We build small conveyors, feeders and dosing machines, and their belts and pumps need a compact drive that runs for years without brush changes.
We ask for the design of a three-phase brushless DC motor, for use with our own driver.

1. Volume: 1,500 a year.
2. Output: 36 V DC, 4,000 rpm unloaded, rated 230 W from the supply. 0.5 N m continuously at 3,000 rpm or more, and 1.5 N m for 2 s at starts. Unloaded current at most 0.3 A.
3. Driver: it gives 10 A continuously and 25 A for short peaks. It reads three position signals, 120 electrical degrees apart, and supplies them with 5 V and 50 mA. Unloaded speeds in the two directions must agree within 5 %. No brake is needed.
4. Shaft: 8 mm h6, plain, 30 mm past the mounting face. It carries 75 N sideways, 20 mm from the face, and 15 N along the shaft, either way. Bearing life is 20,000 hours.
5. Mounting: a flat 70 mm square face without a centring boss, on a metal plate that can take heat. Four M5 screws at the corners, on an 80 mm circle, come through our plate and may stand 25 mm past the face. Guards need four M4 threads, at least 5 mm deep, on a 40 mm circle on the diagonals.
6. Size: within the 70 mm square, except where the leads leave, and at most 110 mm long behind the face. Mass at most 1.6 kg.
7. Surroundings: dry rooms at 0 to 40 °C, storage down to -20 °C, IP40.
8. Leads: separate keyed plugs for power and signals, on at least 150 mm of free lead. A tug must not reach the electrical joints.
9. Service: our workshop must be able to replace the bearings.
10. Maker: a motor firm with machining, sheet-metal, casting, moulding, winding, electronics and finishing suppliers within reach.

The designer's answer:

**What the ratings ask**

230 W at 36 V is 6.4 A. For 4,000 rpm the winding must give about 9 V per 1,000 rpm between two leads. The side load sets the bearings and the shaft. The 0.3 A limit sets the iron loss, because 0.3 A x 36 V leaves only 10.8 W for everything that drags.

**Layout**

| Choice | Taken | Alternative | Why the alternative loses |
|---|---|---|---|
| Rotor | Inside | Outside | IP40 then needs a fixed shell round the rotor, and the stator's heat leaves only through its central support |
| Stator | 58 mm across, 44.8 long | 50 mm across | At equal diameter² x length it is 60.3 long; the body grows from 100 to 115.5 mm, over the limit |
| Slots and poles | 12 and 8 | 12 and 10 | 333 Hz instead of 267 Hz at 4,000 rpm, so at least a quarter more iron loss |
| Body | Two caps and a straight housing | One deep cup and a lid | The front bearing seat lies about 70 mm down a bore, and a closed end can't be extruded |

The M5 screws need clear corners, so the body is a cross with recess walls 20.5 mm from the centre lines. A sharp recess root would lie 28.99 mm from the shaft axis, and the stator seat's radius is 29. The 6 mm root radius leaves a 2.5 mm wall there.

**Twelve turns and a needle's width**

Each tooth carries one coil, and each phase has four in series. Twelve turns give an estimated 8.8 V per 1,000 rpm: 36 / 8.8 = 4,090 rpm. Eleven turns would give about 4,460 and thirteen 3,780.

The torque constant is 8.8 V / 104.7 rad/s = 0.084 N m/A. With drag and saturation I estimate 6.5 A at 0.5 N m and 19 A at 1.5 N m.

The wire is 0.85 mm copper, laid eight turns and then four. This leaves a 3.0 mm lane between neighbouring coils for a 2.7 mm winding needle. Two phases in series have 0.34 ohm, so copper loss is 6.5² x 0.34 = 14 W cold and about 19 W hot. A 2 s start puts 19² x 0.34 x 2 = 245 J into some 57 g of copper, about 11 K.

The sheets are 0.35 mm thick, with an estimated iron loss of 7 W. Sheets of 0.5 mm would lose about 13 W, which is 0.36 A by itself.

**Holding the magnets**

Eight neodymium arcs, 2.5 mm thick, sit on a 25.4 mm steel core under a 0.25 mm glass-fibre wrap. Each weighs 7.2 g and pulls outwards with 0.0072 x 0.014 x 419² = 18 N at 4,000 rpm. Brass end rings space them with fingers.

The air gap is 0.5 mm. At nominal sizes, spigot play and the stator's glue line can each move the centres by 0.025 mm, a tenth of the gap together.

At peak torque the core pushes on the shaft's 10 mm knurled seat with 1.5 / 0.005 = 300 N, spread over 12 mm of knurl.

**Bearings and end play**

Two 608 bearings stand 84.5 mm apart. The side load puts 75 x 112 / 84.5 = 99 N on the front one and 24 N on the rear. Bending stress is highest in the 7.7 mm undercut at the rear edge of the front bearing's seat: 2,000 N mm / 44.8 mm³ = 45 MPa. Tripled for the undercut's sharp corners, 135 MPa is about half the fatigue limit of annealed stainless 420, some 260 MPa.

The front outer ring stands against its seat's floor. A wave washer pushes the sliding rear ring forward: 0.5 mm x 71 N/mm = 35 N. I estimate 21 to 46 N over all tolerances and temperatures, always above the 15 N thrust. Lengths scatter by more than the washer's travel, so a shim is picked for each motor.

With 46 + 15 N of thrust the front bearing's equivalent load is about 172 N. For a usual rating of 3.3 kN, (3,300 / 172)³ million turns at 4,000 rpm are 29,000 hours.

**Timing the position signals**

The driver needs only three commutation signals, so three Hall latches, 30 degrees apart, face an eight-pole ring magnet on the shaft. An encoder would add resolution that nothing reads.

Their holder turns on the rear bearing's boss by 3 degrees each way, or 12 electrical degrees. Two screws in the rear face lock it, so timing is set on the finished motor.

**Clamping the body**

Four M4 x 80 screws run from sunk heads in the front cap through the housing and 8 mm into the rear cap's threads. At 2.5 N m each pulls 2.5 / (0.2 x 0.004) = 3.1 kN. Aluminium outgrows steel, so I estimate 1.8 kN at -20 °C and 4.4 kN at 80 °C. The latter loads the thread to 4,400 / 8.78 = 500 MPa. Twist from tightening and the scatter of friction come on top, so a margin to the 640 MPa yield of class 8.8 isn't shown: the clamp force has to be measured before release, and the torque or the screws' class changed if it leaves no margin. Dowels clock both caps.

**Pieces and processes**

| Piece | Material | Process, and what it asks |
|---|---|---|
| Front and rear cap | Aluminium 6061-T6 | Milled; spigot and bearing seat in one set-up |
| Housing | Aluminium 6063-T6 | Extruded with screw ways and keyway, then bored; constant section |
| 128 laminations | M270-35A | Progressive die; 192,000 sheets a year justify it |
| 12 slot liners | PET | Die-cut, folded hot |
| 2 end insulators, sensor holder | PA6-GF30 V0 | Moulded; draft and a flat parting face |
| 3 windings | Enamelled copper | Needle wound; open slot mouths |
| Shaft | Stainless 420 | Turned, knurled, ground; undercuts for the wheel |
| Rotor core | 11SMnPb30 | Turned; bore and magnet seat in one chucking |
| 2 balance rings | Brass C360 | Turned, fingers milled |
| Sensor board | FR4 | Etched and populated |
| 2 grommets | NBR | Compression moulded |

Bearings, magnets, wrap, washer, shim, latches, sleeves, star splice, leads, plugs, board header, ties and fasteners are bought.

**Leads**

Phase leads are 0.75 mm² and sensor leads 0.14 mm². Each harness has its own slit grommet at the rear joint. The phase leads' tie bears on their grommet from inside; the sensor leads are strapped to the board.

**Building and opening it**

1. Bond the stack, add liners and insulators, wind, connect and varnish. Glue it into the housing from the rear, seat the phase leads' grommet and tie the leads.
2. Press the core on the shaft, glue on rings and magnets, wrap and balance. Add the sensor magnet, magnetise it and press on the bearings.
3. Fit sensors, their leads' grommet, shim and washer to the rear cap.
4. Lay the rear cap on its back, lower the housing and the rotor onto it, close the front and tighten the screws crosswise.
5. Check end play, set the timing and lock it.

For service the rotor leaves through the front: its sensor magnet is 27 mm across and the stator bore 32. A 3 mm gap in front of the rear bearing takes a puller's claw.

**Check against the brief**

| Target | Verdict |
|---|---|
| 1,500 a year | Met by the chosen processes |
| 4,000 rpm unloaded | To be tested; estimate 4,090 |
| 0.5 N m at 3,000 rpm | To be tested; estimate 3,760 rpm hot |
| 230 W | To be tested; 36 x 6.5 = 234 W |
| 1.5 N m for 2 s | To be tested |
| 0.3 A unloaded | To be tested; estimate 0.22 A |
| Driver currents, 10 and 25 A | To be tested; estimates 6.5 and 19 A |
| Three signals, 5 V, 50 mA | Spacing met; about 30 mA, to be tested |
| Directions within 5 % | To be tested after timing |
| Shaft and mounting sizes | Met; shaft 8 h6 and 30 mm long, M5 on 80 mm with open recesses behind for the 25 mm of screw, M4 on 40 mm with threads 6 mm deep |
| Shaft loads, 20,000 hours | Met by calculation, 29,000 hours; grease life to be tested |
| 70 mm square, 110 mm long | Met; 100 mm, with only the lead exit outside the square |
| 1.6 kg | To be tested; estimate 1.4 kg |
| 0 to 40 °C, storage at -20 °C, IP40 | To be tested |
| 150 mm leads | Met; shortest about 240 mm for power, 190 mm for signals |
| Tug on leads | To be tested |
| Replaceable bearings | Met; the shim is then picked again |

The weak spots are these:

- **Heat.** The sides have about 0.025 m². At 10 W/(m²K), air alone would carry 26 W only at a rise of some 100 K, so continuous torque depends on the machine plate. The plate size that it needs at 40 °C must be worked out, then proved by a heat run.
- **Dust.** A 1.75 mm gap surrounds the shaft, with only the bearing's shield behind it. IP40's 1 mm probe enters this gap; unless the test house accepts the shield as the barrier, the cap's opening must shrink from 11.5 to under 10 mm.
- **End play.** A push above 57 N moves the shaft about 0.3 mm and lays the washer flat, close to its yield by estimate. It is ordered as one that may be pressed flat; samples must show that it springs back.
- **Tie screws.** Their margin to yield at 80 °C isn't shown; the clamp force must be measured before release.
- **Fitting work.** Every motor needs its own shim and timing.

design.py (build123d, millimetres) builds the pieces and their assembly, and ends with product, the parts list, where each made piece names the folder of its shop programs. Its other words: bodies: what moves as one, the first standing still; joins: how the copies of a body hold; joints: a tree, each at 0 in the pose drawn; flexible: thin and springy; cables: drawn only; order: each copy with the way it comes from, and how far; show: about six seconds of the product at work; stands: false if it is held, hung or bolted down; mounted: what a wall, door or bench holds; in_place: wound, tied or threaded where it sits; yearly: how many are made in a year; spec: the ratings, loads, sizes and flows of such a product; drives: what moves each axis; tools: tool points with their payload; tolerances: datums, sizes and fits that matter, by piece. Part 1 of 2:

FILE: design.py
"""Square-frame brushless DC motor: 36 V, 4,000 rpm, 12 slots, 8 poles, three Hall latches.

Sizes along the motor (..._Z) count from the flange face to the rear. In the motor's own
frame Z is the shaft, X points to the side with the leads, and Y points up.
"""
from math import cos, radians, sin, tan

from build123d import *


# Body
FRAME = 70
PLATE = 7.5
FRONT_L, HOUSING_L, REAR_L = 18, 62, 20
REAR_Z = FRONT_L + HOUSING_L
BODY_L = REAR_Z + REAR_L
CORNER_R = 6
FACE_D = 91  # the face's corners are chamfered outside this circle
RECESS, ROOT_R, EDGE_R = 20.5, 6, 5  # corner recesses: wall from the middle, root, outer edges
GROOVES, GROOVE_W = (-7, -3, 3, 7), 2
GROOVE_DEPTH, GROOVE_R = 2, 0.5
LINES, LINE_W = (-15, 15), 0.6  # fine vee lines
LEAD_IN, EDGE_BREAK = 0.5, 0.3

# Flange: M5 on an 80 circle and M4 on a 40 circle
MOUNT_PCD, MOUNT_M = 80, 5
INNER_PCD, INNER_M = 40, 4
INNER_THREAD, INNER_DRILLED = 6, 8  # depths
OPENING_D = 11.5
SIDE_HOLE_D, SIDE_HOLE_Z = 8, 10
SIDE_HOLE_DEPTH = 11  # blind, and alike on all four sides
TIE_AT, TIE_BORE_D = (15, 30), 7.5
TIE_M, TIE_L, TIE_HOLE_D, TIE_SEAT_Z = 4, 80, 4.5, 8  # tie screws
TIE_WAY_D = 5  # the screws' ways through the extrusion
TIE_THREAD, TIE_DRILLED = 10, 12.5  # depths in the rear cap
TIE_HEAD_D, TIE_HEAD_H, SOCKET_AF, SOCKET_DEPTH = 7, 4, 3, 2.2  # ISO 4762 M4
DOWEL_AT, DOWEL_D, DOWEL_L = (-15, 30), 3, 10  # ISO 2338 m6; one clocks each cap to the housing
DOWEL_IN, DOWEL_GRIP, DOWEL_PILOT_D, DOWEL_DRILLED = 6, 0.02, 2.8, 7  # pressed into the cap, to the end of its reamed hole
DOWEL_WAY_D, DOWEL_WAY_DEPTH = 3.1, 5  # in the housing
PITCH = {4: 0.7, 5: 0.8}
DRILL_POINT = 118

# Seats and rooms in housing and caps
STATOR_SEAT_D, REGISTER_D = 58, 57  # H7, bored in one chucking
SPIGOT_L, SPIGOT_PLAY = 4, 0.05  # each cap is on its spigot before grommets or wave washer press back
REAR_SPIGOT_L = 3  # ends well clear of the winding's links
ROOM_D, FRONT_ROOM_Z, WELL_D = 54, 16, 40
KEY_ANGLE, KEY_W, KEY_H, KEY_PLAY = 270, 3, 1, 0.4  # clocks the stator
BEARING_BORE, BEARING_D, BEARING_W = 8, 22, 7  # 608-2Z/C3; in H6 seats, so the rear outer ring slides
INNER_RING_D, OUTER_RING_BORE, RACE_D, SHIELD_T = 12.5, 13.1, 17.6, 0.6
BALL_D, BALL_PCD, BALL_PLAY = 4, 15, 0.02
FRONT_BEARING_Z, REAR_BEARING_Z = 4, 88.5
RELIEF_D, RELIEF_DEPTH = 19, 1  # clears the front inner ring
BOSS_D, BOSS_Z, SHELF_Z, POCKET_Z = 27, 87.5, 91, 97  # the rear bearing's boss is also the sensor holder's pilot
END_RELIEF_D, END_RELIEF_DEPTH = 14, 0.5  # clears the shaft's end and the rear inner ring
BRIDGE = 36  # degrees from a board screw to the round end of a pocket

# Preload: 71 N/mm gives 35 N. A push of over 57 N moves the shaft 0.3 and lays the washer flat on its shim,
# a solid stop from which it springs back. The shim under it is picked at assembly, from 0.1 to 1 in steps of 0.1,
# so that such a push moves the shaft 0.25 to 0.35.
WAVE_OD, WAVE_ID, WAVE_T, WAVES = 21.5, 16, 0.3, 3
WAVE_FREE, WAVE_FITTED = 1.1, 0.6  # heights
SHIM_OD, SHIM_ID, SHIM_T = 21.8, 16, 0.3  # DIN 988 16 x 22, whose outside is d12
SHAFT_END_Z = REAR_BEARING_Z + BEARING_W
SHIM_Z = SHAFT_END_Z + WAVE_FITTED
FLOOR_Z = SHIM_Z + SHIM_T

# Stator
SLOTS, SHEETS, SHEET_T, STACK_Z = 12, 128, 0.35, 25  # thin sheets hold the iron loss to 7 W at 4,000 rpm
SLOT_ANGLE = 360 / SLOTS
STACK_L = SHEETS * SHEET_T  # stacked and bonded to this height within one sheet
STACK_END_Z = STACK_Z + STACK_L
STATOR_D, STATOR_BORE = STATOR_SEAT_D - 0.05, 32  # leaves a glue line
TOOTH_W, MOUTH_W, SLOT_IN, SLOT_OUT, SLOT_R = 4, 3.2, 17.2, 25.5, 0.6
PEG_PCD, PEG_HOLE_D, PEG_D, PEG_L, PEGS = 54, 2, 1.7, 2.5, 3
LINER_T, LINER_OVER = 0.25, 1
COVER_D, COVER_T, SADDLE_H = 56.4, 2, 3  # end insulator
GATE_FLAT = 0.6  # on its rim: sinks the gate's stub, so that it passes the housing's shoulder
FENCE_BORE, FENCE_H = 32.4, 3
POST_IN, POST_T, POST_W, POST_H = 25.4, 1.2, 2.6, 4
DRAFT = 1

# Winding: 12 turns a tooth and 4 teeth a phase, in star, give 8.8 V per 1,000 rpm and 0.34 ohm between two leads.
# The winder's needle passes the slot's mouth and a lane of 3 between the finished coils.
COPPER_D, ENAMEL, NEEDLE_D = 0.85, 0.03, 2.7  # IEC 60317-13 wire, grade 1
WIRE_D = COPPER_D + 2 * ENAMEL
WIRE_PITCH, WIRE_BEND = WIRE_D + 0.02, 1.6
LAYERS, COIL_OUT = (8, 4), 24.9  # turns in each layer, radius of the first turn
LAST_TURN = COIL_OUT - 1.5 * WIRE_PITCH
PHASES, FIRST_TOOTH = 3, 180
COIL_SIDE = TOOTH_W / 2 + LINER_T + WIRE_PITCH / 2
SECOND_SIDE = COIL_SIDE + WIRE_PITCH * sin(radians(60))
CROWNS = (SADDLE_H + WIRE_PITCH / 2, SADDLE_H + WIRE_PITCH / 2 + 1.5)  # of each layer over the stack's ends
COIL_TOP = CROWNS[1] + WIRE_D / 2
LINK_R, LINK_BEND, LINK_HEIGHTS = 28, 5, (5.4, 5, 3.5, 2.7)  # from coil to coil behind the posts
TAIL_BEND = 3
SLEEVE_D, SLEEVE_BORE, SLEEVE_L, SLEEVE_FROM, JOINT_AT = 2.7, 2, 10, -4, 0.5
STAR_SLEEVE_D, STAR_SLEEVE_BORE, SPLICE_D, SPLICE_L, STAR_SPREAD = 3.7, 3, 2.95, 4, 0.6
JOINT_TOOTH, JOINT_R, STAR_TOOTH, STAR_R = 3, 18.8, 8, 20.5  # coil heads that carry the joints
JOINT_H, STAR_H = COIL_TOP + SLEEVE_D / 2, COIL_TOP + STAR_SLEEVE_D / 2
JOINTS = [(JOINT_R, JOINT_H), (JOINT_R + SLEEVE_D / 2, JOINT_H + SLEEVE_D * sin(radians(60))), (JOINT_R + SLEEVE_D, JOINT_H)]
STAR_BUNDLE = [(STAR_SPREAD * cos(radians(a)), STAR_SPREAD * sin(radians(a))) for a in (-30, 90, 210)]
STAR_ENDS = [(STAR_R + out, STAR_H + up) for out, up in STAR_BUNDLE]

# Rotor
SHAFT_D, SHAFT_OUT = 7.995, 30  # 8 h6
JOURNAL_D = BEARING_BORE + 0.005  # k5
HUB_BORE, LAND_PLAY, SLIP = 10, 0.02, 0.05  # a ground land centres the core
KNURL_D, KNURL_PITCH, KNURL_L, KNURL_RELIEF = 10.08, 0.4, 12, 3  # over the crests of the straight knurl (wheels DIN 403 AA) that drives the core
KNURL_BLANK = 9.89  # rolling raises it by just under half a pitch
COLLAR_D = 12
UNDERCUT_W, UNDERCUT_DEPTH = 1.1, 0.15  # run-out for the grinding wheel
CENTRE_D = 2.5  # centre hole in the rear end
POLES, MAGNET_ARC, MAGNET_T, GLUE_LINE = 8, 35, 2.5, 0.05  # this arc cogs least
AIR_GAP, WRAP_T = 0.5, 0.25
ROTOR_D = STATOR_BORE - 2 * AIR_GAP
MAGNET_R = ROTOR_D / 2 - WRAP_T
CORE_D = 2 * (MAGNET_R - MAGNET_T - GLUE_LINE)
RING_D, RING_BORE, RING_T = 30, 16, 3  # balance rings, on spigots of the core
FINGER_BORE, FINGER_L, FINGER_PLAY = CORE_D + 0.2, 3, 0.5  # the rings' fingers space the magnets; play in degrees
NEST_ARC = MAGNET_ARC + FINGER_PLAY
INDEX_PCD, INDEX_D = 21, 2.5  # two holes in each ring, in line with north poles
SENSOR_MAGNET_D, SENSOR_MAGNET_T, SENSOR_MAGNET_Z = 27, 4, 81.5  # leaves 3 for a puller's claw at the rear bearing
COLLAR_Z = STACK_END_Z + RING_T
KNURL_Z = COLLAR_Z - KNURL_RELIEF - KNURL_L

# Hall latches: one slot apart, which is 120 electrical degrees, in line with slots W-U, U-V and V-W. Angles count from the middle one.
HALL_ANGLE, HALL_R = 195, 16.45
HALL_W, HALL_T, HALL_H, HALL_TOP = 4.1, 1.6, 3, 7.4  # flat TO-92
HALL_PITCH, HALL_LEG, PIN_HOLE_D = 1.27, 0.4, 0.75
PILOT_PLAY, PILOT_H = 0.2, 2  # the holder turns on the rear cap's boss
GUARD_BORE, GUARD_D = 28.6, 31.6  # the holder's wall between the sensor magnet and the leads
HOLDER_OUT, HOLDER_ARC, HOLDER_T = 19, 88, 1.5
POCKET_PLAY, POCKET_WALL = 0.45, 0.9
HOLDER_PEG_R, HOLDER_PEG_D, HOLDER_HOLE_D = 17.3, 1.5, 1.7
BOARD_BORE, BOARD_D, BOARD_T = 28, 52.6, 1.6
BOARD_SCREW_R, BOARD_SCREW_ANGLE, BOARD_M, BOARD_SCREW_L, BOARD_HOLE_D = 22, 90, 2.5, 10, 2.7
PAN_D, PAN_H, CROSS = 5, 2.1, (2.6, 0.6, 1.2)  # ISO 7045 M2.5: head and recess
INSERT_D, INSERT_L, EAR_D, EAR_H = 3.5, 4, 7, 5  # the screws' threads in the holder
# Timing is set on the finished motor, against its back EMF: the two screws slide in slots of the rear face and turn the sensors.
TIMING_SLOT_W, TIMING_ARC = 2.9, 6  # 12 electrical degrees each way
TIMING_WELL_W, TIMING_WELL_DEPTH = 6.5, 4.5  # sinks the screws' heads
HEADER_ANGLE, HEADER_R, HEADER_POLES, HEADER_PITCH = 123, 20.5, 5, 1.5  # JST ZH
HEADER, HEADER_BACK, HEADER_PIN = (9, 6, 3.7), 1.5, 0.5  # its body, and its pins from the back
PLUG_NOSE, PLUG_GRIP, NOSE_KEY = (7.6, 3.5, 2.4), 1.5, (0.8, 0.65)  # of the plug in it
ANCHOR_ANGLE, ANCHOR_W, STRAP_SLOT = 170, 6, (1.4, 3.2, 0.5)  # where the Hall leads are tied down

# Leads: each harness has a grommet of its own, the phases' in the housing and the sensors' in the rear cap.
NOTCH_W, RIB_X, RIB_D = 10, 31, 3
PHASE_NOTCH, HALL_NOTCH = 4.5, 9  # depths from the joint
GROMMET_X, GROMMET_L, GROMMET_GRIP, SLIT_W = 29, 7, 0.4, 0.8
GROMMET_PROUD = 0.8  # closing the motor squeezes the two together by 11 %
PHASE_LEAD_D, PHASE_LANE, PHASE_ROW_Z = 1.9, 2, 78  # 0.75 mm2
HALL_LEAD_D, HALL_LANE = 1, 1.05  # 0.14 mm2
HALL_LEAD_H = HOLDER_T + HALL_LEAD_D / 2  # over the board
HALL_ROW_Z = SHELF_Z - BOARD_T - HALL_LEAD_H
PHASE_RIBBON, HALL_RIBBON = PHASES * PHASE_LANE, HEADER_POLES * HALL_LANE
STRAP_W, STRAP_T, STRAP_HEAD = 2.5, 1, (4.5, 4.5, 3.5)  # cable ties
PHASE_BEND, HALL_BEND = 6, 3
RISE_X, TURN_X, LANE = 13.5, 19.2, 1.8  # where the phase leads leave the coil heads and turn to the grommet, and their stagger
POWER_PLUG, POWER_PITCH, POWER_PLUG_X = (16, 12.5, 5.4), 3.5, 126
HALL_PLUG, HALL_PLUG_PITCH, HALL_PLUG_X = (7.8, 13.2, 4.1), 2.5, 110
PLUG_KEY = (1, 0.7)
PLUG_Y, POWER_LOOP, HALL_LOOP = 35, (48, 52, 104), (59, 63, 93)  # the leads' loop on the floor: near y, x, far y

UP, DOWN = (Align.CENTER, Align.CENTER, Align.MIN), (Align.CENTER, Align.CENTER, Align.MAX)
OUTWARD = (Align.MIN, Align.CENTER)
MOTOR = Location(Plane(origin=(0, 0, FRAME / 2), x_dir=(0, 1, 0), z_dir=(1, 0, 0)))
BOARD = Location(Plane(origin=(0, 0, SHELF_Z), x_dir=(cos(radians(HALL_ANGLE)), sin(radians(HALL_ANGLE)), 0), z_dir=(0, 0, -1)))


def polar(radius, angle):
    return radius * cos(radians(angle)), radius * sin(radians(angle))


def on_tooth(angle, out, across, height=0):
    """A point given along and across the tooth at that angle."""
    return Vector(out, across, height).rotate(Axis.Z, angle)


TIES = [tuple(on_tooth(90 * k, *TIE_AT))[:2] for k in range(4)]
MOUNT_HOLES = [polar(MOUNT_PCD / 2, 45 + 90 * k) for k in range(4)]
INNER_HOLES = [polar(INNER_PCD / 2, 45 + 90 * k) for k in range(4)]
PEG_PLACES = [polar(PEG_PCD / 2, KEY_ANGLE + 360 / PEGS * k) for k in range(PEGS)]
HOLDER_PEGS = [polar(HOLDER_PEG_R, side * SLOT_ANGLE / 2) for side in (-1, 1)]
EARS = [polar(BOARD_SCREW_R, side * BOARD_SCREW_ANGLE) for side in (-1, 1)]
TIMING_ANGLES = [HALL_ANGLE + side * BOARD_SCREW_ANGLE for side in (-1, 1)]
HEADER_RADII = [HEADER_R + (pin - HEADER_POLES // 2) * HEADER_PITCH for pin in range(HEADER_POLES)]
STRAP_RADII = [HEADER_R + side * (HALL_RIBBON + STRAP_SLOT[0]) / 2 for side in (-1, 1)]
RIBS = [(RIB_X, side * NOTCH_W / 2) for side in (-1, 1)]
POCKET_R, POCKET_W = (ROOM_D + BOSS_D) / 4, (ROOM_D - BOSS_D) / 2 - 1
POCKETS = [(HALL_ANGLE, BOARD_SCREW_ANGLE - BRIDGE), (HALL_ANGLE + 180, 180 - BOARD_SCREW_ANGLE - BRIDGE)]  # middle and half arc


def point_length(d):
    return d / 2 / tan(radians(DRILL_POINT / 2))


def body_outline(edge_radius):
    """The square with its four corner recesses."""
    with BuildSketch() as outline:
        Rectangle(FRAME, 2 * RECESS)
        Rectangle(2 * RECESS, FRAME)
        roots = [v for v in outline.vertices() if abs(abs(v.X) - abs(v.Y)) < 1]
        edges = [v for v in outline.vertices() if abs(abs(v.X) - abs(v.Y)) > 1]
        if edge_radius:
            fillet(edges, edge_radius)
        fillet(outline.vertices().sort_by_distance((0, 0, 0))[:len(roots)], ROOT_R)
    return outline.sketch


def turned(*profile):
    """The body of revolution about Z with these (radius, z) corners."""
    with BuildPart() as body:
        with BuildSketch(Plane.XZ):
            Polygon(*profile, align=None)
        revolve(axis=Axis.Z)
    return body.part


def tapped_hole(size, thread, drilled):
    """A blind tapped hole from z = 0 along +z, with its chamfer and the drill's point."""
    r, core = size / 2, (size - PITCH[size]) / 2
    return turned((0, 0), (r + size / 8, 0), (r, size / 8), (r, thread), (core, thread), (core, drilled), (0, drilled + point_length(2 * core)))


def dowel_seat():
    """The reamed hole in a cap, from z = 0 along +z, with its chamfer and what the drill leaves under it."""
    r, pilot = (DOWEL_D - DOWEL_GRIP) / 2, DOWEL_PILOT_D / 2
    return turned((0, 0), (r + EDGE_BREAK, 0), (r, EDGE_BREAK), (r, DOWEL_IN), (pilot, DOWEL_IN), (pilot, DOWEL_DRILLED), (0, DOWEL_DRILLED + point_length(DOWEL_PILOT_D)))


def notch_outline():
    """A grommet's way through the wall, with a groove for each of its ribs."""
    with BuildSketch() as notch:
        with Locations((GROMMET_X, 0)):
            Rectangle(2 * GROMMET_L, NOTCH_W)
        with Locations(*RIBS):
            Circle(RIB_D / 2)
    return notch.sketch


def sector(inner, outer, arc):
    """A part of a ring, centred on +X."""
    with BuildSketch() as part_ring:
        with BuildLine():
            a = CenterArc((0, 0), inner, -arc / 2, arc)
            b = CenterArc((0, 0), outer, -arc / 2, arc)
            Line(a @ 0, b @ 0)
            Line(a @ 1, b @ 1)
        make_face()
    return part_ring.sketch


def arc_slot(radius, middle, half_arc, width):
    with BuildSketch() as slot:
        SlotArc(Edge.make_circle(radius, start_angle=-half_arc, end_angle=half_arc), width, rotation=middle)
    return slot.sketch


def make_front_cap():
    spigot, top, seat_z = (REGISTER_D - SPIGOT_PLAY) / 2, FRONT_L + SPIGOT_L, FRONT_BEARING_Z + BEARING_W
    with BuildPart() as cap:
        with BuildSketch():
            RectangleRounded(FRAME, FRAME, CORNER_R)
        extrude(amount=PLATE)
        add(turned((FACE_D / 2, 0), (FACE_D / 2 + PLATE, 0), (FACE_D / 2 + PLATE, PLATE)), mode=Mode.SUBTRACT)
        extrude(Pos(0, 0, PLATE) * body_outline(0), amount=FRONT_L - PLATE)
        add(turned((0, FRONT_L), (spigot, FRONT_L), (spigot, top - LEAD_IN), (spigot - LEAD_IN, top), (0, top)))
        # shaft opening, then bearing seat and room for the coil heads
        add(turned((0, 0), (OPENING_D / 2 + EDGE_BREAK, 0), (OPENING_D / 2, EDGE_BREAK),
                   (OPENING_D / 2, FRONT_BEARING_Z - RELIEF_DEPTH), (RELIEF_D / 2, FRONT_BEARING_Z - RELIEF_DEPTH),
                   (RELIEF_D / 2, FRONT_BEARING_Z), (BEARING_D / 2, FRONT_BEARING_Z), (BEARING_D / 2, seat_z - LEAD_IN),
                   (BEARING_D / 2 + LEAD_IN, seat_z), (WELL_D / 2, seat_z), (WELL_D / 2, FRONT_ROOM_Z),
                   (ROOM_D / 2, FRONT_ROOM_Z), (ROOM_D / 2, top), (0, top)), mode=Mode.SUBTRACT)
        face = Rot(180, 0, 0)
        with Locations(*[Pos(at) * face for at in TIES]):
            CounterBoreHole(TIE_HOLE_D / 2, TIE_BORE_D / 2, TIE_SEAT_Z, top)
        with Locations(*[Pos(at) * face for at in MOUNT_HOLES]):
            CounterSinkHole(MOUNT_M / 2, MOUNT_M / 2 + LEAD_IN, PLATE, 90)
        with Locations(*INNER_HOLES):
            add(tapped_hole(INNER_M, INNER_THREAD, INNER_DRILLED), mode=Mode.SUBTRACT)
        side_hole = turned((0, 0), (SIDE_HOLE_D / 2, 0), (SIDE_HOLE_D / 2, SIDE_HOLE_DEPTH), (0, SIDE_HOLE_DEPTH + point_length(SIDE_HOLE_D)))
        with Locations((0, 0, SIDE_HOLE_Z)), PolarLocations(FRAME / 2, 4):
            add(side_hole, rotation=(0, -90, 0), mode=Mode.SUBTRACT)
        with Locations(Pos(*DOWEL_AT, FRONT_L) * face):
            add(dowel_seat(), mode=Mode.SUBTRACT)
    return cap.part


def housing_section(bore):
    """The extruded section, with that bore."""
    with BuildSketch() as section:
        add(body_outline(EDGE_R))
        with PolarLocations(FRAME / 2, 4):
            with Locations(*[(0, y) for y in GROOVES]):
                RectangleRounded(2 * GROOVE_DEPTH, GROOVE_W, GROOVE_R, mode=Mode.SUBTRACT)
            with Locations(*[(0, y) for y in LINES]):
                RegularPolygon(LINE_W / 2, 4, mode=Mode.SUBTRACT)
        Circle(bore / 2, mode=Mode.SUBTRACT)
        with Locations(*TIES):
            Circle(TIE_WAY_D / 2, mode=Mode.SUBTRACT)
        with Locations(Rot(0, 0, KEY_ANGLE)):
            Rectangle(STATOR_SEAT_D / 2 + KEY_H + KEY_PLAY, KEY_W + KEY_PLAY, align=OUTWARD, mode=Mode.SUBTRACT)
    return section.sketch


def make_housing():
    register, seat, shoulder = REGISTER_D / 2, STATOR_SEAT_D / 2, STACK_Z - FRONT_L
    with BuildPart() as housing:
        extrude(housing_section(REGISTER_D), amount=HOUSING_L)
        # stator seat with its shoulder, and the lead-ins
        add(turned((0, shoulder), (seat, shoulder), (seat, HOUSING_L - LEAD_IN), (seat + LEAD_IN, HOUSING_L), (0, HOUSING_L)), mode=Mode.SUBTRACT)
        add(turned((0, 0), (register + LEAD_IN, 0), (0, register + LEAD_IN)), mode=Mode.SUBTRACT)
        # notch for the phase grommet, and a way for a dowel in each end
        extrude(Pos(0, 0, HOUSING_L) * notch_outline(), amount=-PHASE_NOTCH, mode=Mode.SUBTRACT)
        r = DOWEL_WAY_D / 2
        way = turned((0, 0), (r + EDGE_BREAK, 0), (r, EDGE_BREAK), (r, DOWEL_WAY_DEPTH), (0, DOWEL_WAY_DEPTH + point_length(DOWEL_WAY_D)))
        with Locations(Pos(DOWEL_AT), Pos(*DOWEL_AT, HOUSING_L) * Rot(180, 0, 0)):
            add(way, mode=Mode.SUBTRACT)
    return housing.part


def make_rear_cap():
    spigot, seat = (STATOR_SEAT_D - SPIGOT_PLAY) / 2, BEARING_D / 2
    boss, shelf, floor = (z - REAR_Z for z in (BOSS_Z, SHELF_Z, FLOOR_Z))
    with BuildPart() as cap:
        extrude(body_outline(EDGE_R), amount=REAR_L)
        add(turned((0, 0), (spigot, 0), (spigot, LEAD_IN - REAR_SPIGOT_L), (spigot - LEAD_IN, -REAR_SPIGOT_L), (0, -REAR_SPIGOT_L)))
        # room with the bearing boss and the board's shelf
        add(turned((0, -REAR_SPIGOT_L), (ROOM_D / 2, -REAR_SPIGOT_L), (ROOM_D / 2, shelf), (BOSS_D / 2, shelf), (BOSS_D / 2, boss + LEAD_IN),
                   (BOSS_D / 2 - LEAD_IN, boss), (seat + LEAD_IN, boss), (seat, boss + LEAD_IN), (seat, floor), (0, floor)), mode=Mode.SUBTRACT)
        with Locations((0, 0, floor)):
            Cylinder(END_RELIEF_D / 2, END_RELIEF_DEPTH, align=UP, mode=Mode.SUBTRACT)
        for middle, half_arc in POCKETS:
            extrude(Pos(0, 0, shelf) * arc_slot(POCKET_R, middle, half_arc, POCKET_W), amount=POCKET_Z - SHELF_Z, dir=(0, 0, 1), mode=Mode.SUBTRACT)
        # notch for the sensor leads' grommet, and the timing slots with wells for their screws' heads
        extrude(Pos(0, 0, -REAR_SPIGOT_L) * notch_outline(), amount=REAR_SPIGOT_L + HALL_NOTCH, mode=Mode.SUBTRACT)
        for angle in TIMING_ANGLES:
            for width, depth in ((TIMING_SLOT_W, REAR_L - shelf), (TIMING_WELL_W, TIMING_WELL_DEPTH)):
                extrude(Pos(0, 0, REAR_L) * arc_slot(BOARD_SCREW_R, angle, TIMING_ARC / 2, width), amount=depth, dir=(0, 0, -1), mode=Mode.SUBTRACT)
        with Locations(*TIES):
            add(tapped_hole(TIE_M, TIE_THREAD, TIE_DRILLED), mode=Mode.SUBTRACT)
        with Locations(DOWEL_AT):
            add(dowel_seat(), mode=Mode.SUBTRACT)
    return cap.part


def slot_half_width(radius):
    return radius * tan(radians(SLOT_ANGLE / 2)) - TOOTH_W / 2 / cos(radians(SLOT_ANGLE / 2))


def slot_outline():
    """One slot without its mouth, centred on +X."""
    inner, outer = slot_half_width(SLOT_IN), slot_half_width(SLOT_OUT)
    with BuildSketch() as slot:
        Polygon((SLOT_IN, -inner), (SLOT_OUT, -outer), (SLOT_OUT, outer), (SLOT_IN, inner), align=None)
        fillet(slot.vertices(), SLOT_R)
    return slot.sketch


def make_lamination():
    with BuildPart() as lamination:
        with BuildSketch():
            Circle(STATOR_D / 2)
            with Locations(Rot(0, 0, KEY_ANGLE)):
                Rectangle(STATOR_SEAT_D / 2 + KEY_H, KEY_W, align=OUTWARD)
            Circle(STATOR_BORE / 2, mode=Mode.SUBTRACT)
            with PolarLocations(0, SLOTS, SLOT_ANGLE / 2):
                add(slot_outline(), mode=Mode.SUBTRACT)
            with PolarLocations(SLOT_IN, SLOTS, SLOT_ANGLE / 2):
                Rectangle(TOOTH_W, MOUTH_W, mode=Mode.SUBTRACT)
            with Locations(*PEG_PLACES):
                Circle(PEG_HOLE_D / 2, mode=Mode.SUBTRACT)
        extrude(amount=SHEET_T)
    return lamination.part


def make_slot_liner():
    with BuildPart() as liner:
        with BuildSketch():
            add(slot_outline())
            offset(amount=-LINER_T, mode=Mode.SUBTRACT)
            with Locations((SLOT_IN, 0)):
                Rectangle(TOOTH_W, MOUTH_W, mode=Mode.SUBTRACT)
        extrude(amount=STACK_L / 2 + LINER_OVER, both=True)
    return liner.part


def make_end_insulator():
    with BuildSketch() as shoes:
        Circle(SLOT_IN)
        Circle(FENCE_BORE / 2, mode=Mode.SUBTRACT)
        with PolarLocations(SLOT_IN, SLOTS, SLOT_ANGLE / 2):
            Rectangle(TOOTH_W, MOUTH_W, mode=Mode.SUBTRACT)
    with BuildPart() as saddle:  # on one tooth, round for the wire, from inside the fence to the post
        with BuildSketch(Plane.YZ.offset(POST_IN + POST_T / 4)):
            with Locations((0, SADDLE_H - TOOTH_W / 2)):
                Circle(TOOTH_W / 2)
                Rectangle(TOOTH_W, SADDLE_H, align=(Align.CENTER, Align.MAX))
            Rectangle(2 * TOOTH_W, SADDLE_H, align=(Align.CENTER, Align.MAX), mode=Mode.SUBTRACT)
        extrude(amount=(FENCE_BORE / 2 + SLOT_IN) / 2 - POST_IN - POST_T / 4)
    with BuildPart() as insulator:
        with BuildSketch():
            Circle(COVER_D / 2)
            RegularPolygon(SLOT_OUT, SLOTS, major_radius=False, mode=Mode.SUBTRACT)
            with PolarLocations(POST_IN, SLOTS):
                Rectangle(2 * POST_T, TOOTH_W, align=OUTWARD)
            add(shoes.sketch)
            with Locations((COVER_D / 2, 0)):
                Rectangle(2 * GATE_FLAT, COVER_D, mode=Mode.SUBTRACT)
        extrude(amount=COVER_T)
        with PolarLocations(0, SLOTS):
            add(saddle.part)
        # a fence keeps the coils out of the bore; posts hold them from outside and guide the links
        extrude(Pos(0, 0, COVER_T) * shoes.sketch, amount=FENCE_H, taper=DRAFT)
        with BuildSketch(Plane.XY.offset(COVER_T)):
            with PolarLocations(POST_IN, SLOTS):
                Rectangle(POST_T, POST_W, align=OUTWARD)
        extrude(amount=POST_H, taper=DRAFT)
        with Locations(*PEG_PLACES):
            Cylinder(PEG_D / 2, PEG_L, align=DOWN)
        chamfer(insulator.edges().group_by(Axis.Z)[0], EDGE_BREAK)
    return insulator.part


def bends(way):
    """For each corner of a wire's way [(point, bend radius), ...]: its bend's start, middle and end, and the headings before and after."""
    for (before, _), (corner, radius), (after, _) in zip(way, way[1:], way[2:]):
        into, out = (corner - before).normalized(), (after - corner).normalized()
        half = radians(into.get_angle(out)) / 2
        middle = corner + (out - into).normalized() * radius * (1 / cos(half) - 1)
        yield corner - into * radius * tan(half), middle, corner + out * radius * tan(half), into, out


def hairpin(angle, rises, falls, crown):
    """A half turn over the end of a tooth, between two runs at (along, across) the tooth; like a bend."""
    way = Vector(0, 0, 1 if crown > 0 else -1)
    a, b = on_tooth(angle, *rises, crown), on_tooth(angle, *falls, crown)
    drop = way * (b - a).length / 2
    return a - drop, (a + b) / 2, b - drop, way, -way


def coil_turns():
    """Each turn's place along and across the tooth, and its crown. The first layer runs in; the second lies in its grooves where the slot is wide, and runs out."""
    first = [(COIL_OUT - k * WIRE_PITCH, COIL_SIDE, CROWNS[0]) for k in range(LAYERS[0])]
    return first + [(LAST_TURN - k * WIRE_PITCH, SECOND_SIDE, CROWNS[1]) for k in reversed(range(LAYERS[1]))]


def coil(angle):
    """Heights count from the stack's rear face."""
    turns = coil_turns()
    for (out, side, crown), following in zip(turns, turns[1:] + [None]):
        yield hairpin(angle, (out, -side), (out, side), -STACK_L - crown)
        if following:
            yield hairpin(angle, (out, side), (following[0], -following[1]), following[2])


def winding_way(phase):
    """One wire from its lead's joint, round four teeth, to the star point: its first point, its bends and its last point."""
    (joint_r, joint_h), (star_r, star_h) = JOINTS[phase], STAR_ENDS[phase]
    teeth = range(phase, SLOTS, PHASES)

    def at(tooth, out, across, height, radius=WIRE_BEND):
        return on_tooth(tooth * SLOT_ANGLE, out, across, height), radius

    def over_slot(tooth, out, height):
        return at(tooth, out, out * tan(radians(SLOT_ANGLE / 2)), height, TAIL_BEND)

    start, end = at(JOINT_TOOTH, joint_r, JOINT_AT, joint_h), at(STAR_TOOTH, star_r, -SPLICE_L / 2, star_h)
    way = [start, *(over_slot(k, joint_r, joint_h if k == JOINT_TOOTH - 1 else JOINT_H) for k in reversed(range(phase, JOINT_TOOTH)))]
    turns = []
    for tooth in teeth:
        way += [at(tooth, COIL_OUT, -COIL_SIDE, h) for h in (JOINT_H if tooth == teeth[0] else LINK_HEIGHTS[-1], 0)]
        turns += [*bends(way), *coil(tooth * SLOT_ANGLE)]
        way = [at(tooth, LAST_TURN, SECOND_SIDE, h) for h in (0, star_h if tooth == teeth[-1] else LINK_HEIGHTS[0])]
        if tooth != teeth[-1]:
            way += [at(tooth + k, LINK_R, 0, LINK_HEIGHTS[k], LINK_BEND) for k in range(1, PHASES)]
    way += [*(over_slot(k, star_r, star_h) for k in reversed(range(STAR_TOOTH, teeth[-1]))), end]
    return start[0], [*turns, *bends(way)], end[0]


def winding(phase):
    first, turns, last = winding_way(phase)
    at, edges = first, []
    for start, middle, end, _, _ in turns:
        edges += [Edge.make_line(at, start), Edge.make_three_point_arc(start, middle, end)]
        at = end
    with BuildPart() as wire:
        with BuildSketch(Plane(origin=first, z_dir=turns[0][0] - first)):
            Circle(WIRE_D / 2)
        sweep(path=Wire([*edges, Edge.make_line(at, last)]), clean=False)
    return wire.part


def make_winding_u():
    return winding(0)


def make_winding_v():
    return winding(1)


def make_winding_w():
    return winding(2)


def tube(outside, bore, length, outer_chamfer=0, inner_chamfer=0):
    with BuildPart() as ring:
        with BuildSketch():
            Circle(outside / 2)
            Circle(bore / 2, mode=Mode.SUBTRACT)
        extrude(amount=length)
        for d, size in ((outside, outer_chamfer), (bore, inner_chamfer)):
            if size:
                chamfer([e for e in ring.edges().filter_by(GeomType.CIRCLE) if abs(e.radius - d / 2) < 0.01], size)
    return ring.part


def make_joint_sleeve():
    """Covers the soldered joint and the lead's end, and is drawn down onto the winding wire."""
    wall, neck, bore, joint = (SLEEVE_D - SLEEVE_BORE) / 2, WIRE_D / 2 + GLUE_LINE / 2, SLEEVE_BORE / 2, JOINT_AT - SLEEVE_FROM
    inside = [(neck, 0), (neck, joint - 2), (bore, joint - 1), (bore, SLEEVE_L)]
    return turned(*inside, *[(r + wall, z) for r, z in reversed(inside)])


def make_star_splice():
    """As crimped round the three wires; its teeth cut through their enamel."""
    with BuildPart() as splice:
        with BuildSketch():
            Circle(SPLICE_D / 2)
            Circle(STAR_SPREAD, mode=Mode.SUBTRACT)
            with Locations(*[(out, -up) for out, up in STAR_BUNDLE]):
                Circle(WIRE_D / 2, mode=Mode.SUBTRACT)
        extrude(amount=SPLICE_L)
    return splice.part


def make_star_sleeve():
    return tube(STAR_SLEEVE_D, STAR_SLEEVE_BORE, SLEEVE_L)


def shaft_profile(stock=0):
    """The shaft's (radius, z) corners from tip to rear end, with that much stock on what is ground."""
    tip, journal, land = (d / 2 + stock for d in (SHAFT_D, JOURNAL_D, HUB_BORE - LAND_PLAY))
    journal_cut, seat_cut, slip = BEARING_BORE / 2 - UNDERCUT_DEPTH, HUB_BORE / 2 - UNDERCUT_DEPTH, (HUB_BORE - SLIP) / 2
    shoulder, edge = FRONT_BEARING_Z + BEARING_W, LEAD_IN / 2
    return [(SHAFT_D / 2 - LEAD_IN, -SHAFT_OUT), (tip, LEAD_IN + stock - SHAFT_OUT), (tip, FRONT_BEARING_Z - 1), (journal, FRONT_BEARING_Z),
            (journal, shoulder - UNDERCUT_W), (journal_cut, shoulder - UNDERCUT_W), (journal_cut, shoulder),
            (land - stock - edge, shoulder), (land, shoulder + edge + stock),
            (land, KNURL_Z - UNDERCUT_W), (seat_cut, KNURL_Z - UNDERCUT_W), (seat_cut, KNURL_Z),
            (KNURL_D / 2, KNURL_Z), (KNURL_D / 2, KNURL_Z + KNURL_L), (seat_cut, KNURL_Z + KNURL_L), (seat_cut, COLLAR_Z), (COLLAR_D / 2, COLLAR_Z),
            (COLLAR_D / 2, SENSOR_MAGNET_Z), (slip, SENSOR_MAGNET_Z), (slip, REAR_BEARING_Z - edge), (slip - edge, REAR_BEARING_Z),
            (journal_cut, REAR_BEARING_Z), (journal_cut, REAR_BEARING_Z + UNDERCUT_W), (journal, REAR_BEARING_Z + UNDERCUT_W),
            (journal, SHAFT_END_Z - LEAD_IN - stock), (JOURNAL_D / 2 - LEAD_IN, SHAFT_END_Z)]


def make_shaft():
    with BuildPart() as shaft:
        with BuildSketch(Plane.XZ):
            Polygon((0, -SHAFT_OUT), *shaft_profile(), (CENTRE_D / 2, SHAFT_END_Z), (0, SHAFT_END_Z - CENTRE_D / 2 / tan(radians(30))), align=None)
        revolve(axis=Axis.Z)
    return shaft.part


def make_rotor_core():
    with BuildPart() as core:
        add(tube(CORE_D, HUB_BORE, STACK_L, outer_chamfer=LEAD_IN))
        with Locations((0, 0, -RING_T)):
            add(tube(RING_BORE - SLIP, HUB_BORE, STACK_L + 2 * RING_T, LEAD_IN, LEAD_IN))
    return core.part


def make_balance_ring():
    """Its eight fingers reach between the magnets' ends and hold them on their pitch."""
    with BuildPart() as ring:
        add(tube(RING_D, RING_BORE, RING_T, inner_chamfer=LEAD_IN))
        chamfer(ring.edges().group_by(Axis.Z)[0].sort_by(SortBy.RADIUS)[-1], LEAD_IN)
        with BuildSketch(Plane.XY.offset(RING_T)):
            with PolarLocations(0, POLES, 180 / POLES):
                add(sector(FINGER_BORE / 2, RING_D / 2, 360 / POLES - NEST_ARC))
        extrude(amount=FINGER_L, dir=(0, 0, 1))
        chamfer(ring.edges().group_by(Axis.Z)[-1].filter_by(GeomType.LINE), LEAD_IN)
        with PolarLocations(INDEX_PCD / 2, 2):
            Hole(INDEX_D / 2)
    return ring.part


def make_magnet():
    """North and south arcs have the same shape."""
    with BuildPart() as magnet:
        extrude(sector(MAGNET_R - MAGNET_T, MAGNET_R, MAGNET_ARC), amount=STACK_L / 2 - GLUE_LINE, both=True)
    return magnet.part


def make_rotor_wrap():
    return tube(ROTOR_D, 2 * MAGNET_R, STACK_L)


def make_sensor_magnet():
    """Glued on blank and magnetised on the rotor, which two pins in the front ring's index holes clock in the yoke."""
    return tube(SENSOR_MAGNET_D, HUB_BORE, SENSOR_MAGNET_T, EDGE_BREAK, EDGE_BREAK)


def make_inner_ring():
    with BuildPart() as ring:
        add(tube(INNER_RING_D, BEARING_BORE, BEARING_W, inner_chamfer=EDGE_BREAK))
        with Locations((0, 0, BEARING_W / 2)):
            Torus(BALL_PCD / 2, BALL_D / 2 + BALL_PLAY, mode=Mode.SUBTRACT)
    return ring.part


def make_outer_ring():
    with BuildPart() as ring:
        add(tube(BEARING_D, OUTER_RING_BORE, BEARING_W, outer_chamfer=EDGE_BREAK))
        with Locations((0, 0, BEARING_W / 2)):
            Cylinder(RACE_D / 2, BEARING_W - 2 * SHIELD_T, mode=Mode.SUBTRACT)
            Torus(BALL_PCD / 2, BALL_D / 2)
    return ring.part


def make_wave_washer():
    """At its free height, about its middle plane."""
    swing = (WAVE_FREE - WAVE_T) / 2
    rims = [Edge.make_spline([(*polar(d / 2, a), swing * cos(radians(WAVES * a)) - WAVE_T / 2) for a in range(0, 360, 10)], periodic=True)
            for d in (WAVE_ID, WAVE_OD)]
    with BuildPart() as washer:
        add(Solid.extrude(Face.make_surface_from_curves(*rims), (0, 0, WAVE_T)))
    return washer.part


def make_shim():
    return tube(SHIM_OD, SHIM_ID, SHIM_T)


def board_outline():
    """A ring, with two slots for the cable tie."""
    with BuildSketch() as outline:
        Circle(BOARD_D / 2)
        Circle(BOARD_BORE / 2, mode=Mode.SUBTRACT)
        with Locations(*[Rot(0, 0, ANCHOR_ANGLE) * Pos(r, 0) for r in STRAP_RADII]):
            RectangleRounded(*STRAP_SLOT, mode=Mode.SUBTRACT)
    return outline.sketch


def make_sensor_board():
    with BuildPart() as board:
        with BuildSketch():
            add(board_outline())
            with PolarLocations(HALL_R, PHASES, -SLOT_ANGLE, PHASES * SLOT_ANGLE), GridLocations(0, HALL_PITCH, 1, 3):
                Circle(PIN_HOLE_D / 2, mode=Mode.SUBTRACT)
            with Locations(*[polar(r, HEADER_ANGLE) for r in HEADER_RADII]):
                Circle(PIN_HOLE_D / 2, mode=Mode.SUBTRACT)
            with Locations(*HOLDER_PEGS):
                Circle(HOLDER_HOLE_D / 2, mode=Mode.SUBTRACT)
            with Locations(*EARS):
                Circle(BOARD_HOLE_D / 2, mode=Mode.SUBTRACT)
        extrude(amount=BOARD_T)
    return board.part


def holder_pockets():
    with BuildPart() as pockets:
        with BuildSketch():
            with PolarLocations(HALL_R, PHASES, -SLOT_ANGLE, PHASES * SLOT_ANGLE):
                Rectangle(HALL_T + POCKET_PLAY, HALL_W + POCKET_PLAY)
        extrude(amount=HALL_TOP, taper=DRAFT)
    return pockets.part


def make_sensor_holder():
    """Turns on the bearing boss, carries the latches and the timing screws' threads, and walls the sensor magnet in."""
    top, lean = HALL_TOP + POCKET_WALL, tan(radians(DRAFT))
    pilot, bore, guard = (BOSS_D + PILOT_PLAY) / 2, GUARD_BORE / 2, GUARD_D / 2
    with BuildPart() as holder:
        with BuildSketch():
            add(sector(bore, HOLDER_OUT, HOLDER_ARC))
            with Locations(*[Rot(0, 0, side * BOARD_SCREW_ANGLE) * Pos(bore, 0) for side in (-1, 1)]):
                Rectangle(BOARD_SCREW_R - bore, EAR_D - 1, align=OUTWARD)
            with Locations(Rot(0, 0, ANCHOR_ANGLE) * Pos(bore, 0)):  # saddle for the leads
                Rectangle(HEADER_R + HALL_RIBBON / 2 - bore, ANCHOR_W, align=OUTWARD)
            with Locations(Rot(0, 0, ANCHOR_ANGLE) * Pos(STRAP_RADII[0], 0)):
                RectangleRounded(*STRAP_SLOT, mode=Mode.SUBTRACT)
        extrude(amount=HOLDER_T, dir=(0, 0, 1))
        add(turned((pilot, 0), (guard, 0), (guard - lean * top, top), (bore + lean * top, top), (bore, PILOT_H), (pilot, PILOT_H)))
        with BuildSketch(Plane.XY.offset(HOLDER_T)):
            with PolarLocations(HALL_R, PHASES, -SLOT_ANGLE, PHASES * SLOT_ANGLE):
                Rectangle(HALL_T + POCKET_PLAY + 2 * POCKET_WALL, HALL_W + POCKET_PLAY + 2 * POCKET_WALL)
        extrude(amount=top - HOLDER_T, taper=DRAFT)
        add(holder_pockets(), mode=Mode.SUBTRACT)
        with Locations(*EARS):
            Cone(EAR_D / 2, EAR_D / 2 - lean * EAR_H, EAR_H, align=UP)
            Hole(INSERT_D / 2)
        with Locations(*HOLDER_PEGS):
            Cylinder(HOLDER_PEG_D / 2, BOARD_T, align=DOWN)
        chamfer(holder.edges().group_by(Axis.Z)[0], EDGE_BREAK)
    return holder.part


def make_insert():
    """Heat-set, M2.5."""
    with BuildPart() as insert:
        Cylinder(INSERT_D / 2, INSERT_L, align=DOWN)
        Hole(BOARD_M / 2)
    return insert.part


def make_hall_sensor():
    """Stands on the board's top face, its sensing face toward -X."""
    with BuildPart() as sensor:
        with Locations((0, 0, HALL_TOP - HALL_H)):
            Box(HALL_T, HALL_W, HALL_H, align=UP)
        chamfer(sensor.edges().filter_by(Axis.Z).group_by(Axis.X)[0], HALL_T / 2)
        with Locations((0, 0, -BOARD_T - 1)), GridLocations(0, HALL_PITCH, 1, 3):
            Box(HALL_LEG, HALL_LEG, HALL_TOP + BOARD_T, align=UP)
    return sensor.part


def plug_nose():
    """What enters the header, with the rib that keys it; the header's pins stand on y = 0."""
    with BuildPart() as nose:
        with BuildSketch(Plane.XZ.offset(HEADER_BACK - HEADER[1])):
            with Locations((0, HALL_LEAD_H)):
                Rectangle(PLUG_NOSE[0], PLUG_NOSE[2])
            with Locations((HEADER_PITCH, HALL_LEAD_H + PLUG_NOSE[2] / 2)):
                Rectangle(*NOSE_KEY)
        extrude(amount=PLUG_NOSE[1])
    return nose.part


def make_board_header():
    """Stands on the board's top face and opens to +Y."""
    with BuildPart() as header:
        with Locations((0, -HEADER_BACK)):
            Box(*HEADER, align=(Align.CENTER, Align.MIN, Align.MIN))
        add(plug_nose(), mode=Mode.SUBTRACT)
        with GridLocations(HEADER_PITCH, 0, HEADER_POLES, 1):
            Cylinder(HEADER_PIN / 2, BOARD_T + 1, align=DOWN)
    return header.part


def make_board_plug():
    mouth = HEADER[1] - HEADER_BACK
    with BuildPart() as body:
        add(plug_nose())
        with Locations((0, mouth, HALL_LEAD_H)):
            Box(HEADER[0], PLUG_GRIP, PLUG_NOSE[2] + NOSE_KEY[1], align=(Align.CENTER, Align.MIN, Align.CENTER))
        with BuildSketch(Plane.XZ.offset(-mouth - PLUG_GRIP)):
            with Locations((0, HALL_LEAD_H)), GridLocations(HEADER_PITCH, 0, HEADER_POLES, 1):
                Circle(HALL_LEAD_D / 2)
        extrude(amount=PLUG_GRIP, mode=Mode.SUBTRACT)
    return body.part


def grommet(depth, row, ribbon, lead_d):
    """Stands on its notch's floor, unsqueezed. The leads slip in through a slit, which the notch then closes."""
    with BuildPart() as rubber:
        with BuildSketch():
            with Locations((GROMMET_X, 0)):
                Rectangle(GROMMET_L, NOTCH_W + GROMMET_GRIP, align=OUTWARD)
            with Locations(*RIBS):
                Circle(RIB_D / 2)
        extrude(amount=depth + GROMMET_PROUD)
        with BuildSketch(Plane.YZ.offset(GROMMET_X)):
            with Locations((0, row)):
                SlotOverall(ribbon, lead_d)
                Rectangle(SLIT_W, row, align=(Align.CENTER, Align.MAX))
        extrude(amount=GROMMET_L, mode=Mode.SUBTRACT)
    return rubber.part


def make_grommet():
    return grommet(HALL_NOTCH, REAR_Z + HALL_NOTCH - HALL_ROW_Z, HALL_RIBBON, HALL_LEAD_D)


def make_phase_grommet():
    return grommet(PHASE_NOTCH, PHASE_ROW_Z - REAR_Z + PHASE_NOTCH, PHASE_RIBBON, PHASE_LEAD_D)


def cable_tie(width, height):
    """Drawn tight round leads that run along Y, with its head on top and its tail cut off; z = 0 is the loop's inner top."""
    with BuildPart() as tie:
        with BuildSketch(Plane.XZ):
            with Locations((0, -height / 2)):
                RectangleRounded(width + 2 * STRAP_T, height + 2 * STRAP_T, STRAP_T)
                Rectangle(width, height, mode=Mode.SUBTRACT)
        extrude(amount=STRAP_W / 2, both=True)
        Box(*STRAP_HEAD, align=UP)
    return tie.part


def make_phase_tie():
    """Grips the three leads and bears on their grommet from inside, so a pull doesn't reach the joints."""
    return cable_tie(PHASE_RIBBON, PHASE_LEAD_D)


def make_hall_tie():
    """Straps the five leads onto saddle and board, so neither pull nor push reaches the plug."""
    return cable_tie(HALL_RIBBON + STRAP_SLOT[0] - STRAP_T, BOARD_T + HOLDER_T + HALL_LEAD_D)


def plug(size, poles, pitch, lead_d):
    """Lies on z = 0; the leads enter at x = 0 and the contacts open to +X. A rib on top keys it."""
    length, width, height = size
    with BuildPart() as body:
        Box(length, width, height, align=(Align.MIN, Align.CENTER, Align.MIN))
        fillet(body.edges().filter_by(Axis.X), height / 5)
        with Locations((length / 2, pitch, height)):
            Box(length / 2, *PLUG_KEY, align=(Align.MIN, Align.CENTER, Align.MIN))
        for x in (0, length):
            with BuildSketch(Plane.YZ.offset(x)):
                with Locations((0, height / 2)), GridLocations(pitch, 0, poles, 1):
                    Circle(lead_d / 2)
            extrude(amount=length / 3, both=True, mode=Mode.SUBTRACT)
    return body.part


def make_power_plug():
    return plug(POWER_PLUG, PHASES, POWER_PITCH, PHASE_LEAD_D)


def make_hall_plug():
    return plug(HALL_PLUG, HEADER_POLES, HALL_PLUG_PITCH, HALL_LEAD_D)


def make_tie_screw():
    """ISO 4762 M4."""
    with BuildPart() as screw:
        Cylinder(TIE_HEAD_D / 2, TIE_HEAD_H, align=UP)
        Cylinder(TIE_M / 2, TIE_L, align=DOWN)
        chamfer([screw.edges().group_by(Axis.Z)[k][0] for k in (0, -1)], TIE_M / 10)
        with BuildSketch(Plane.XY.offset(TIE_HEAD_H)):
            RegularPolygon(SOCKET_AF / 2, 6, major_radius=False)
        extrude(amount=-SOCKET_DEPTH, mode=Mode.SUBTRACT)
    return screw.part


def make_dowel():
    """ISO 2338."""
    with BuildPart() as dowel:
        Cylinder(DOWEL_D / 2, DOWEL_L, align=UP)
        chamfer(dowel.edges().filter_by(GeomType.CIRCLE), DOWEL_D / 10)
    return dowel.part


def make_board_screw():
    """ISO 7045 M2.5."""
    with BuildPart() as screw:
        Cylinder(PAN_D / 2, PAN_H, align=UP)
        fillet(screw.edges().group_by(Axis.Z)[-1], PAN_H / 2)
        Cylinder(BOARD_M / 2, BOARD_SCREW_L, align=DOWN)
        chamfer(screw.edges().group_by(Axis.Z)[0], EDGE_BREAK)
        with Locations((0, 0, PAN_H)), PolarLocations(0, 2, 0, 180):
            Box(*CROSS, align=DOWN, mode=Mode.SUBTRACT)
    return screw.part


def station(z, angle=0):
    """A place on the motor's axis."""
    return MOTOR * Pos(0, 0, z) * Rot(0, 0, angle)


def on_coil_head(tooth, out, across, height):
    """The place of a sleeve that lies across that tooth's coil head."""
    return station(STACK_END_Z, FIRST_TOOTH + tooth * SLOT_ANGLE) * Pos(out, across, height) * Rot(-90, 0, 0)


def on_board(angle=0, radius=0, height=0):
    """A place on the sensor board's top face."""
    return BOARD * Rot(0, 0, angle) * Pos(radius, 0, BOARD_T + height)


def lead(d, colour, radius, inside, outside):
    """A cable through corners in the motor's frame, then in the product's."""
    way = [((MOTOR * Pos(p)).position, radius) for p in inside] + [(Vector(p), radius) for p in outside]
    marks = [(way[0][0], (way[1][0] - way[0][0]).normalized())]
    for start, middle, end, into, out in bends(way):
        marks += [(start, into), (middle, (into + out).normalized()), (end, out)]
    marks.append((way[-1][0], marks[-1][1]))
    return {"d": d, "finish": f"{colour} plastic", "through": [["frame", [round(v, 2) for v in at], [round(v, 3) for v in heading]] for at, heading in marks]}

def on_floor(row, hole, loop, plug_x, plug_size, step):
    """A lead's corners from the grommet down to the floor and round to its plug; step is its place in the ribbon."""
    near, x, far, floor = loop[0] + step, loop[1] + step, loop[2] - step, plug_size[2] / 2
    return [(row, near, FRAME / 2 + hole), (row, near, floor), (x, near, floor), (x, far, floor), (plug_x - step, far, floor), (plug_x - step, PLUG_Y, floor)]


def phase_lead(phase, colour):
    (out, height), lane = JOINTS[phase], phase - 1
    start, hole = STACK_END_Z + height, -lane * PHASE_LANE
    inside = [(JOINT_AT, -out, start), (RISE_X + LANE * lane, -out, start), (TURN_X + LANE * lane, hole, PHASE_ROW_Z)]
    return lead(PHASE_LEAD_D, colour, PHASE_BEND, inside, on_floor(PHASE_ROW_Z, hole, POWER_LOOP, POWER_PLUG_X, POWER_PLUG, -lane * POWER_PITCH))


def hall_lead(pin, colour):
    """In one plane over the board: out of the plug, round the guard and through the tie, then out through the grommet."""
    lane = pin - HEADER_POLES // 2
    hole, turn, anchor = lane * HALL_LANE, radians(ANCHOR_ANGLE - HEADER_ANGLE), radians(HALL_ANGLE - ANCHOR_ANGLE)
    at_plug, at_tie = HEADER_RADII[pin], HEADER_R + hole
    runs = HEADER[1] - HEADER_BACK + PLUG_GRIP, (at_tie - at_plug * cos(turn)) / sin(turn)
    inside = [(on_board(HEADER_ANGLE, at_plug, HALL_LEAD_H) * Pos(0, run)).position for run in runs]
    inside.append(((at_tie - hole * sin(anchor)) / cos(anchor), hole, HALL_ROW_Z))
    return lead(HALL_LEAD_D, colour, HALL_BEND, inside, on_floor(HALL_ROW_Z, hole, HALL_LOOP, HALL_PLUG_X, HALL_PLUG, lane * HALL_PLUG_PITCH))


if __name__ == "__main__":
    lamination, liner, insulator, sleeve = make_lamination(), make_slot_liner(), make_end_insulator(), make_joint_sleeve()
    magnet, balance_ring, inner_ring, outer_ring = make_magnet(), make_balance_ring(), make_inner_ring(), make_outer_ring()
    hall_sensor, tie_screw, board_screw, dowel, insert = make_hall_sensor(), make_tie_screw(), make_board_screw(), make_dowel(), make_insert()
    middle_z, to_front = STACK_Z + STACK_L / 2, Rot(0, 180, 0)
    assembly = Compound(children=[
        station(0) * make_front_cap(),  # Front cap-1
        station(FRONT_L) * make_housing(),  # Housing-1
        station(REAR_Z) * make_rear_cap(),  # Rear cap-1
        *[station(TIE_SEAT_Z) * Pos(at) * to_front * tie_screw for at in TIES],  # Tie screw
        *[station(z) * Pos(DOWEL_AT) * dowel for z in (FRONT_L - DOWEL_IN, REAR_Z + DOWEL_IN - DOWEL_L)],  # Dowel
        *[station(STACK_Z + k * SHEET_T) * lamination for k in range(SHEETS)],  # Stator lamination
        *[station(middle_z, (k + 0.5) * SLOT_ANGLE) * liner for k in range(SLOTS)],  # Slot liner
        station(STACK_Z) * to_front * insulator,  # End insulator-1
        station(STACK_END_Z) * insulator,  # End insulator-2
        station(STACK_END_Z, FIRST_TOOTH) * make_winding_u(),  # Winding U-1
        station(STACK_END_Z, FIRST_TOOTH) * make_winding_v(),  # Winding V-1
        station(STACK_END_Z, FIRST_TOOTH) * make_winding_w(),  # Winding W-1
        *[on_coil_head(JOINT_TOOTH, out, SLEEVE_FROM, height) * sleeve for out, height in JOINTS],  # Joint sleeve
        on_coil_head(STAR_TOOTH, STAR_R, -SPLICE_L / 2, STAR_H) * make_star_splice(),  # Star splice-1
        on_coil_head(STAR_TOOTH, STAR_R, -SLEEVE_FROM - SLEEVE_L, STAR_H) * make_star_sleeve(),  # Star sleeve-1
        station(0) * make_shaft(),  # Shaft-1
        station(STACK_Z) * make_rotor_core(),  # Rotor core-1
        station(STACK_Z - RING_T) * balance_ring,  # Balance ring-1
        station(COLLAR_Z) * to_front * balance_ring,  # Balance ring-2
        *[station(middle_z, k * 360 / POLES) * magnet for k in range(0, POLES, 2)],  # Rotor magnet
        *[station(middle_z, k * 360 / POLES) * magnet for k in range(1, POLES, 2)],  # South magnet
        station(STACK_Z) * make_rotor_wrap(),  # Rotor wrap-1
        station(SENSOR_MAGNET_Z) * make_sensor_magnet(),  # Sensor magnet-1
        *[station(z) * inner_ring for z in (FRONT_BEARING_Z, REAR_BEARING_Z)],  # Bearing inner ring
        *[station(z) * outer_ring for z in (FRONT_BEARING_Z, REAR_BEARING_Z)],  # Bearing outer ring
        station((SHAFT_END_Z + SHIM_Z) / 2) * make_wave_washer(),  # Wave washer-1
        station(SHIM_Z) * make_shim(),  # Shim-1
        MOTOR * BOARD * make_sensor_board(),  # Sensor board-1
        MOTOR * on_board() * make_sensor_holder(),  # Sensor holder-1
        *[MOTOR * on_board() * Pos(at) * to_front * insert for at in EARS],  # Insert
        *[MOTOR * on_board(k * SLOT_ANGLE, HALL_R) * hall_sensor for k in (1, 0, -1)],  # Hall sensor
        MOTOR * on_board(HEADER_ANGLE, HEADER_R) * make_board_header(),  # Board header-1
        MOTOR * on_board(HEADER_ANGLE, HEADER_R) * make_board_plug(),  # Board plug-1
        MOTOR * on_board(ANCHOR_ANGLE, HEADER_R, HOLDER_T + HALL_LEAD_D) * make_hall_tie(),  # Hall tie-1
        *[station(BODY_L - TIMING_WELL_DEPTH, angle) * Pos(BOARD_SCREW_R, 0) * board_screw for angle in TIMING_ANGLES],  # Board screw
        station(REAR_Z + HALL_NOTCH) * Rot(180, 0, 0) * make_grommet(),  # Grommet-1
        station(REAR_Z - PHASE_NOTCH) * make_phase_grommet(),  # Phase grommet-1
        station(PHASE_ROW_Z + PHASE_LEAD_D / 2) * Pos(GROMMET_X - STRAP_HEAD[1] / 2, 0) * Rot(0, 0, 90) * make_phase_tie(),  # Phase tie-1
        Pos(POWER_PLUG_X, PLUG_Y) * Rot(0, 0, -90) * make_power_plug(),  # Power plug-1
        Pos(HALL_PLUG_X, PLUG_Y) * Rot(0, 0, -90) * make_hall_plug(),  # Hall plug-1
    ])


def copies(name, count):
    return [f"{name}-{k + 1}" for k in range(count)]


def outward(angle):
    return [0, *(round(v, 4) for v in polar(1, angle))]


FRONT, REAR, AXIS = [-1, 0, 0], [1, 0, 0], [0, 0, FRAME / 2]
STACK, LINERS = copies("Stator lamination", SHEETS), copies("Slot liner", SLOTS)
MAGNETS = [magnet for pair in zip(copies("Rotor magnet", POLES // 2), copies("South magnet", POLES // 2)) for magnet in pair]
ARC_MAGNET = f"neodymium arc magnet N35SH, nickel plated, R{MAGNET_R:g} x R{MAGNET_R - MAGNET_T:g} x {STACK_L - 2 * GLUE_LINE:g}, {MAGNET_ARC} degrees"
WINDINGS, SLEEVES, HALLS = ["Winding U-1", "Winding V-1", "Winding W-1"], copies("Joint sleeve", PHASES), copies("Hall sensor", PHASES)
JOINT_FACE_R, FLOOR_R, SHOULDER_R = (STATOR_SEAT_D + FRAME) / 4, (RELIEF_D + BEARING_D) / 4, (BEARING_BORE + HUB_BORE) / 4

product = {
    "name": "Brushless DC motor, 70 mm square frame, 36 V",
    "yearly": 1500,
    "pieces": {
        "Front cap": {"folder": "front_cap", "material": "aluminium 6061-T6", "finish": "aluminium"},
        "Housing": {"folder": "housing", "material": "aluminium 6063-T6", "finish": "black anodised aluminium"},
        "Rear cap": {"folder": "rear_cap", "material": "aluminium 6061-T6", "finish": "aluminium"},
        "Stator lamination": {"folder": "stator_lamination", "material": "electrical steel M270-35A", "finish": "steel"},
        "Slot liner": {"folder": "slot_liner", "material": "PET", "finish": "white plastic", "flexible": True},
        "End insulator": {"folder": "end_insulator", "material": "PA6-GF30 V0", "finish": "black plastic"},
        "Winding U": {"folder": "winding_u", "material": "copper", "finish": "copper", "flexible": True},
        "Winding V": {"folder": "winding_v", "material": "copper", "finish": "copper", "flexible": True},
        "Winding W": {"folder": "winding_w", "material": "copper", "finish": "copper", "flexible": True},
        "Shaft": {"folder": "shaft", "material": "stainless steel 420", "finish": "stainless steel"},
        "Rotor core": {"folder": "rotor_core", "material": "free-cutting steel 11SMnPb30", "finish": "steel"},
        "Balance ring": {"folder": "balance_ring", "material": "brass C360", "finish": "brass"},
        "Sensor board": {"folder": "sensor_board", "material": "FR4", "finish": "green plastic"},
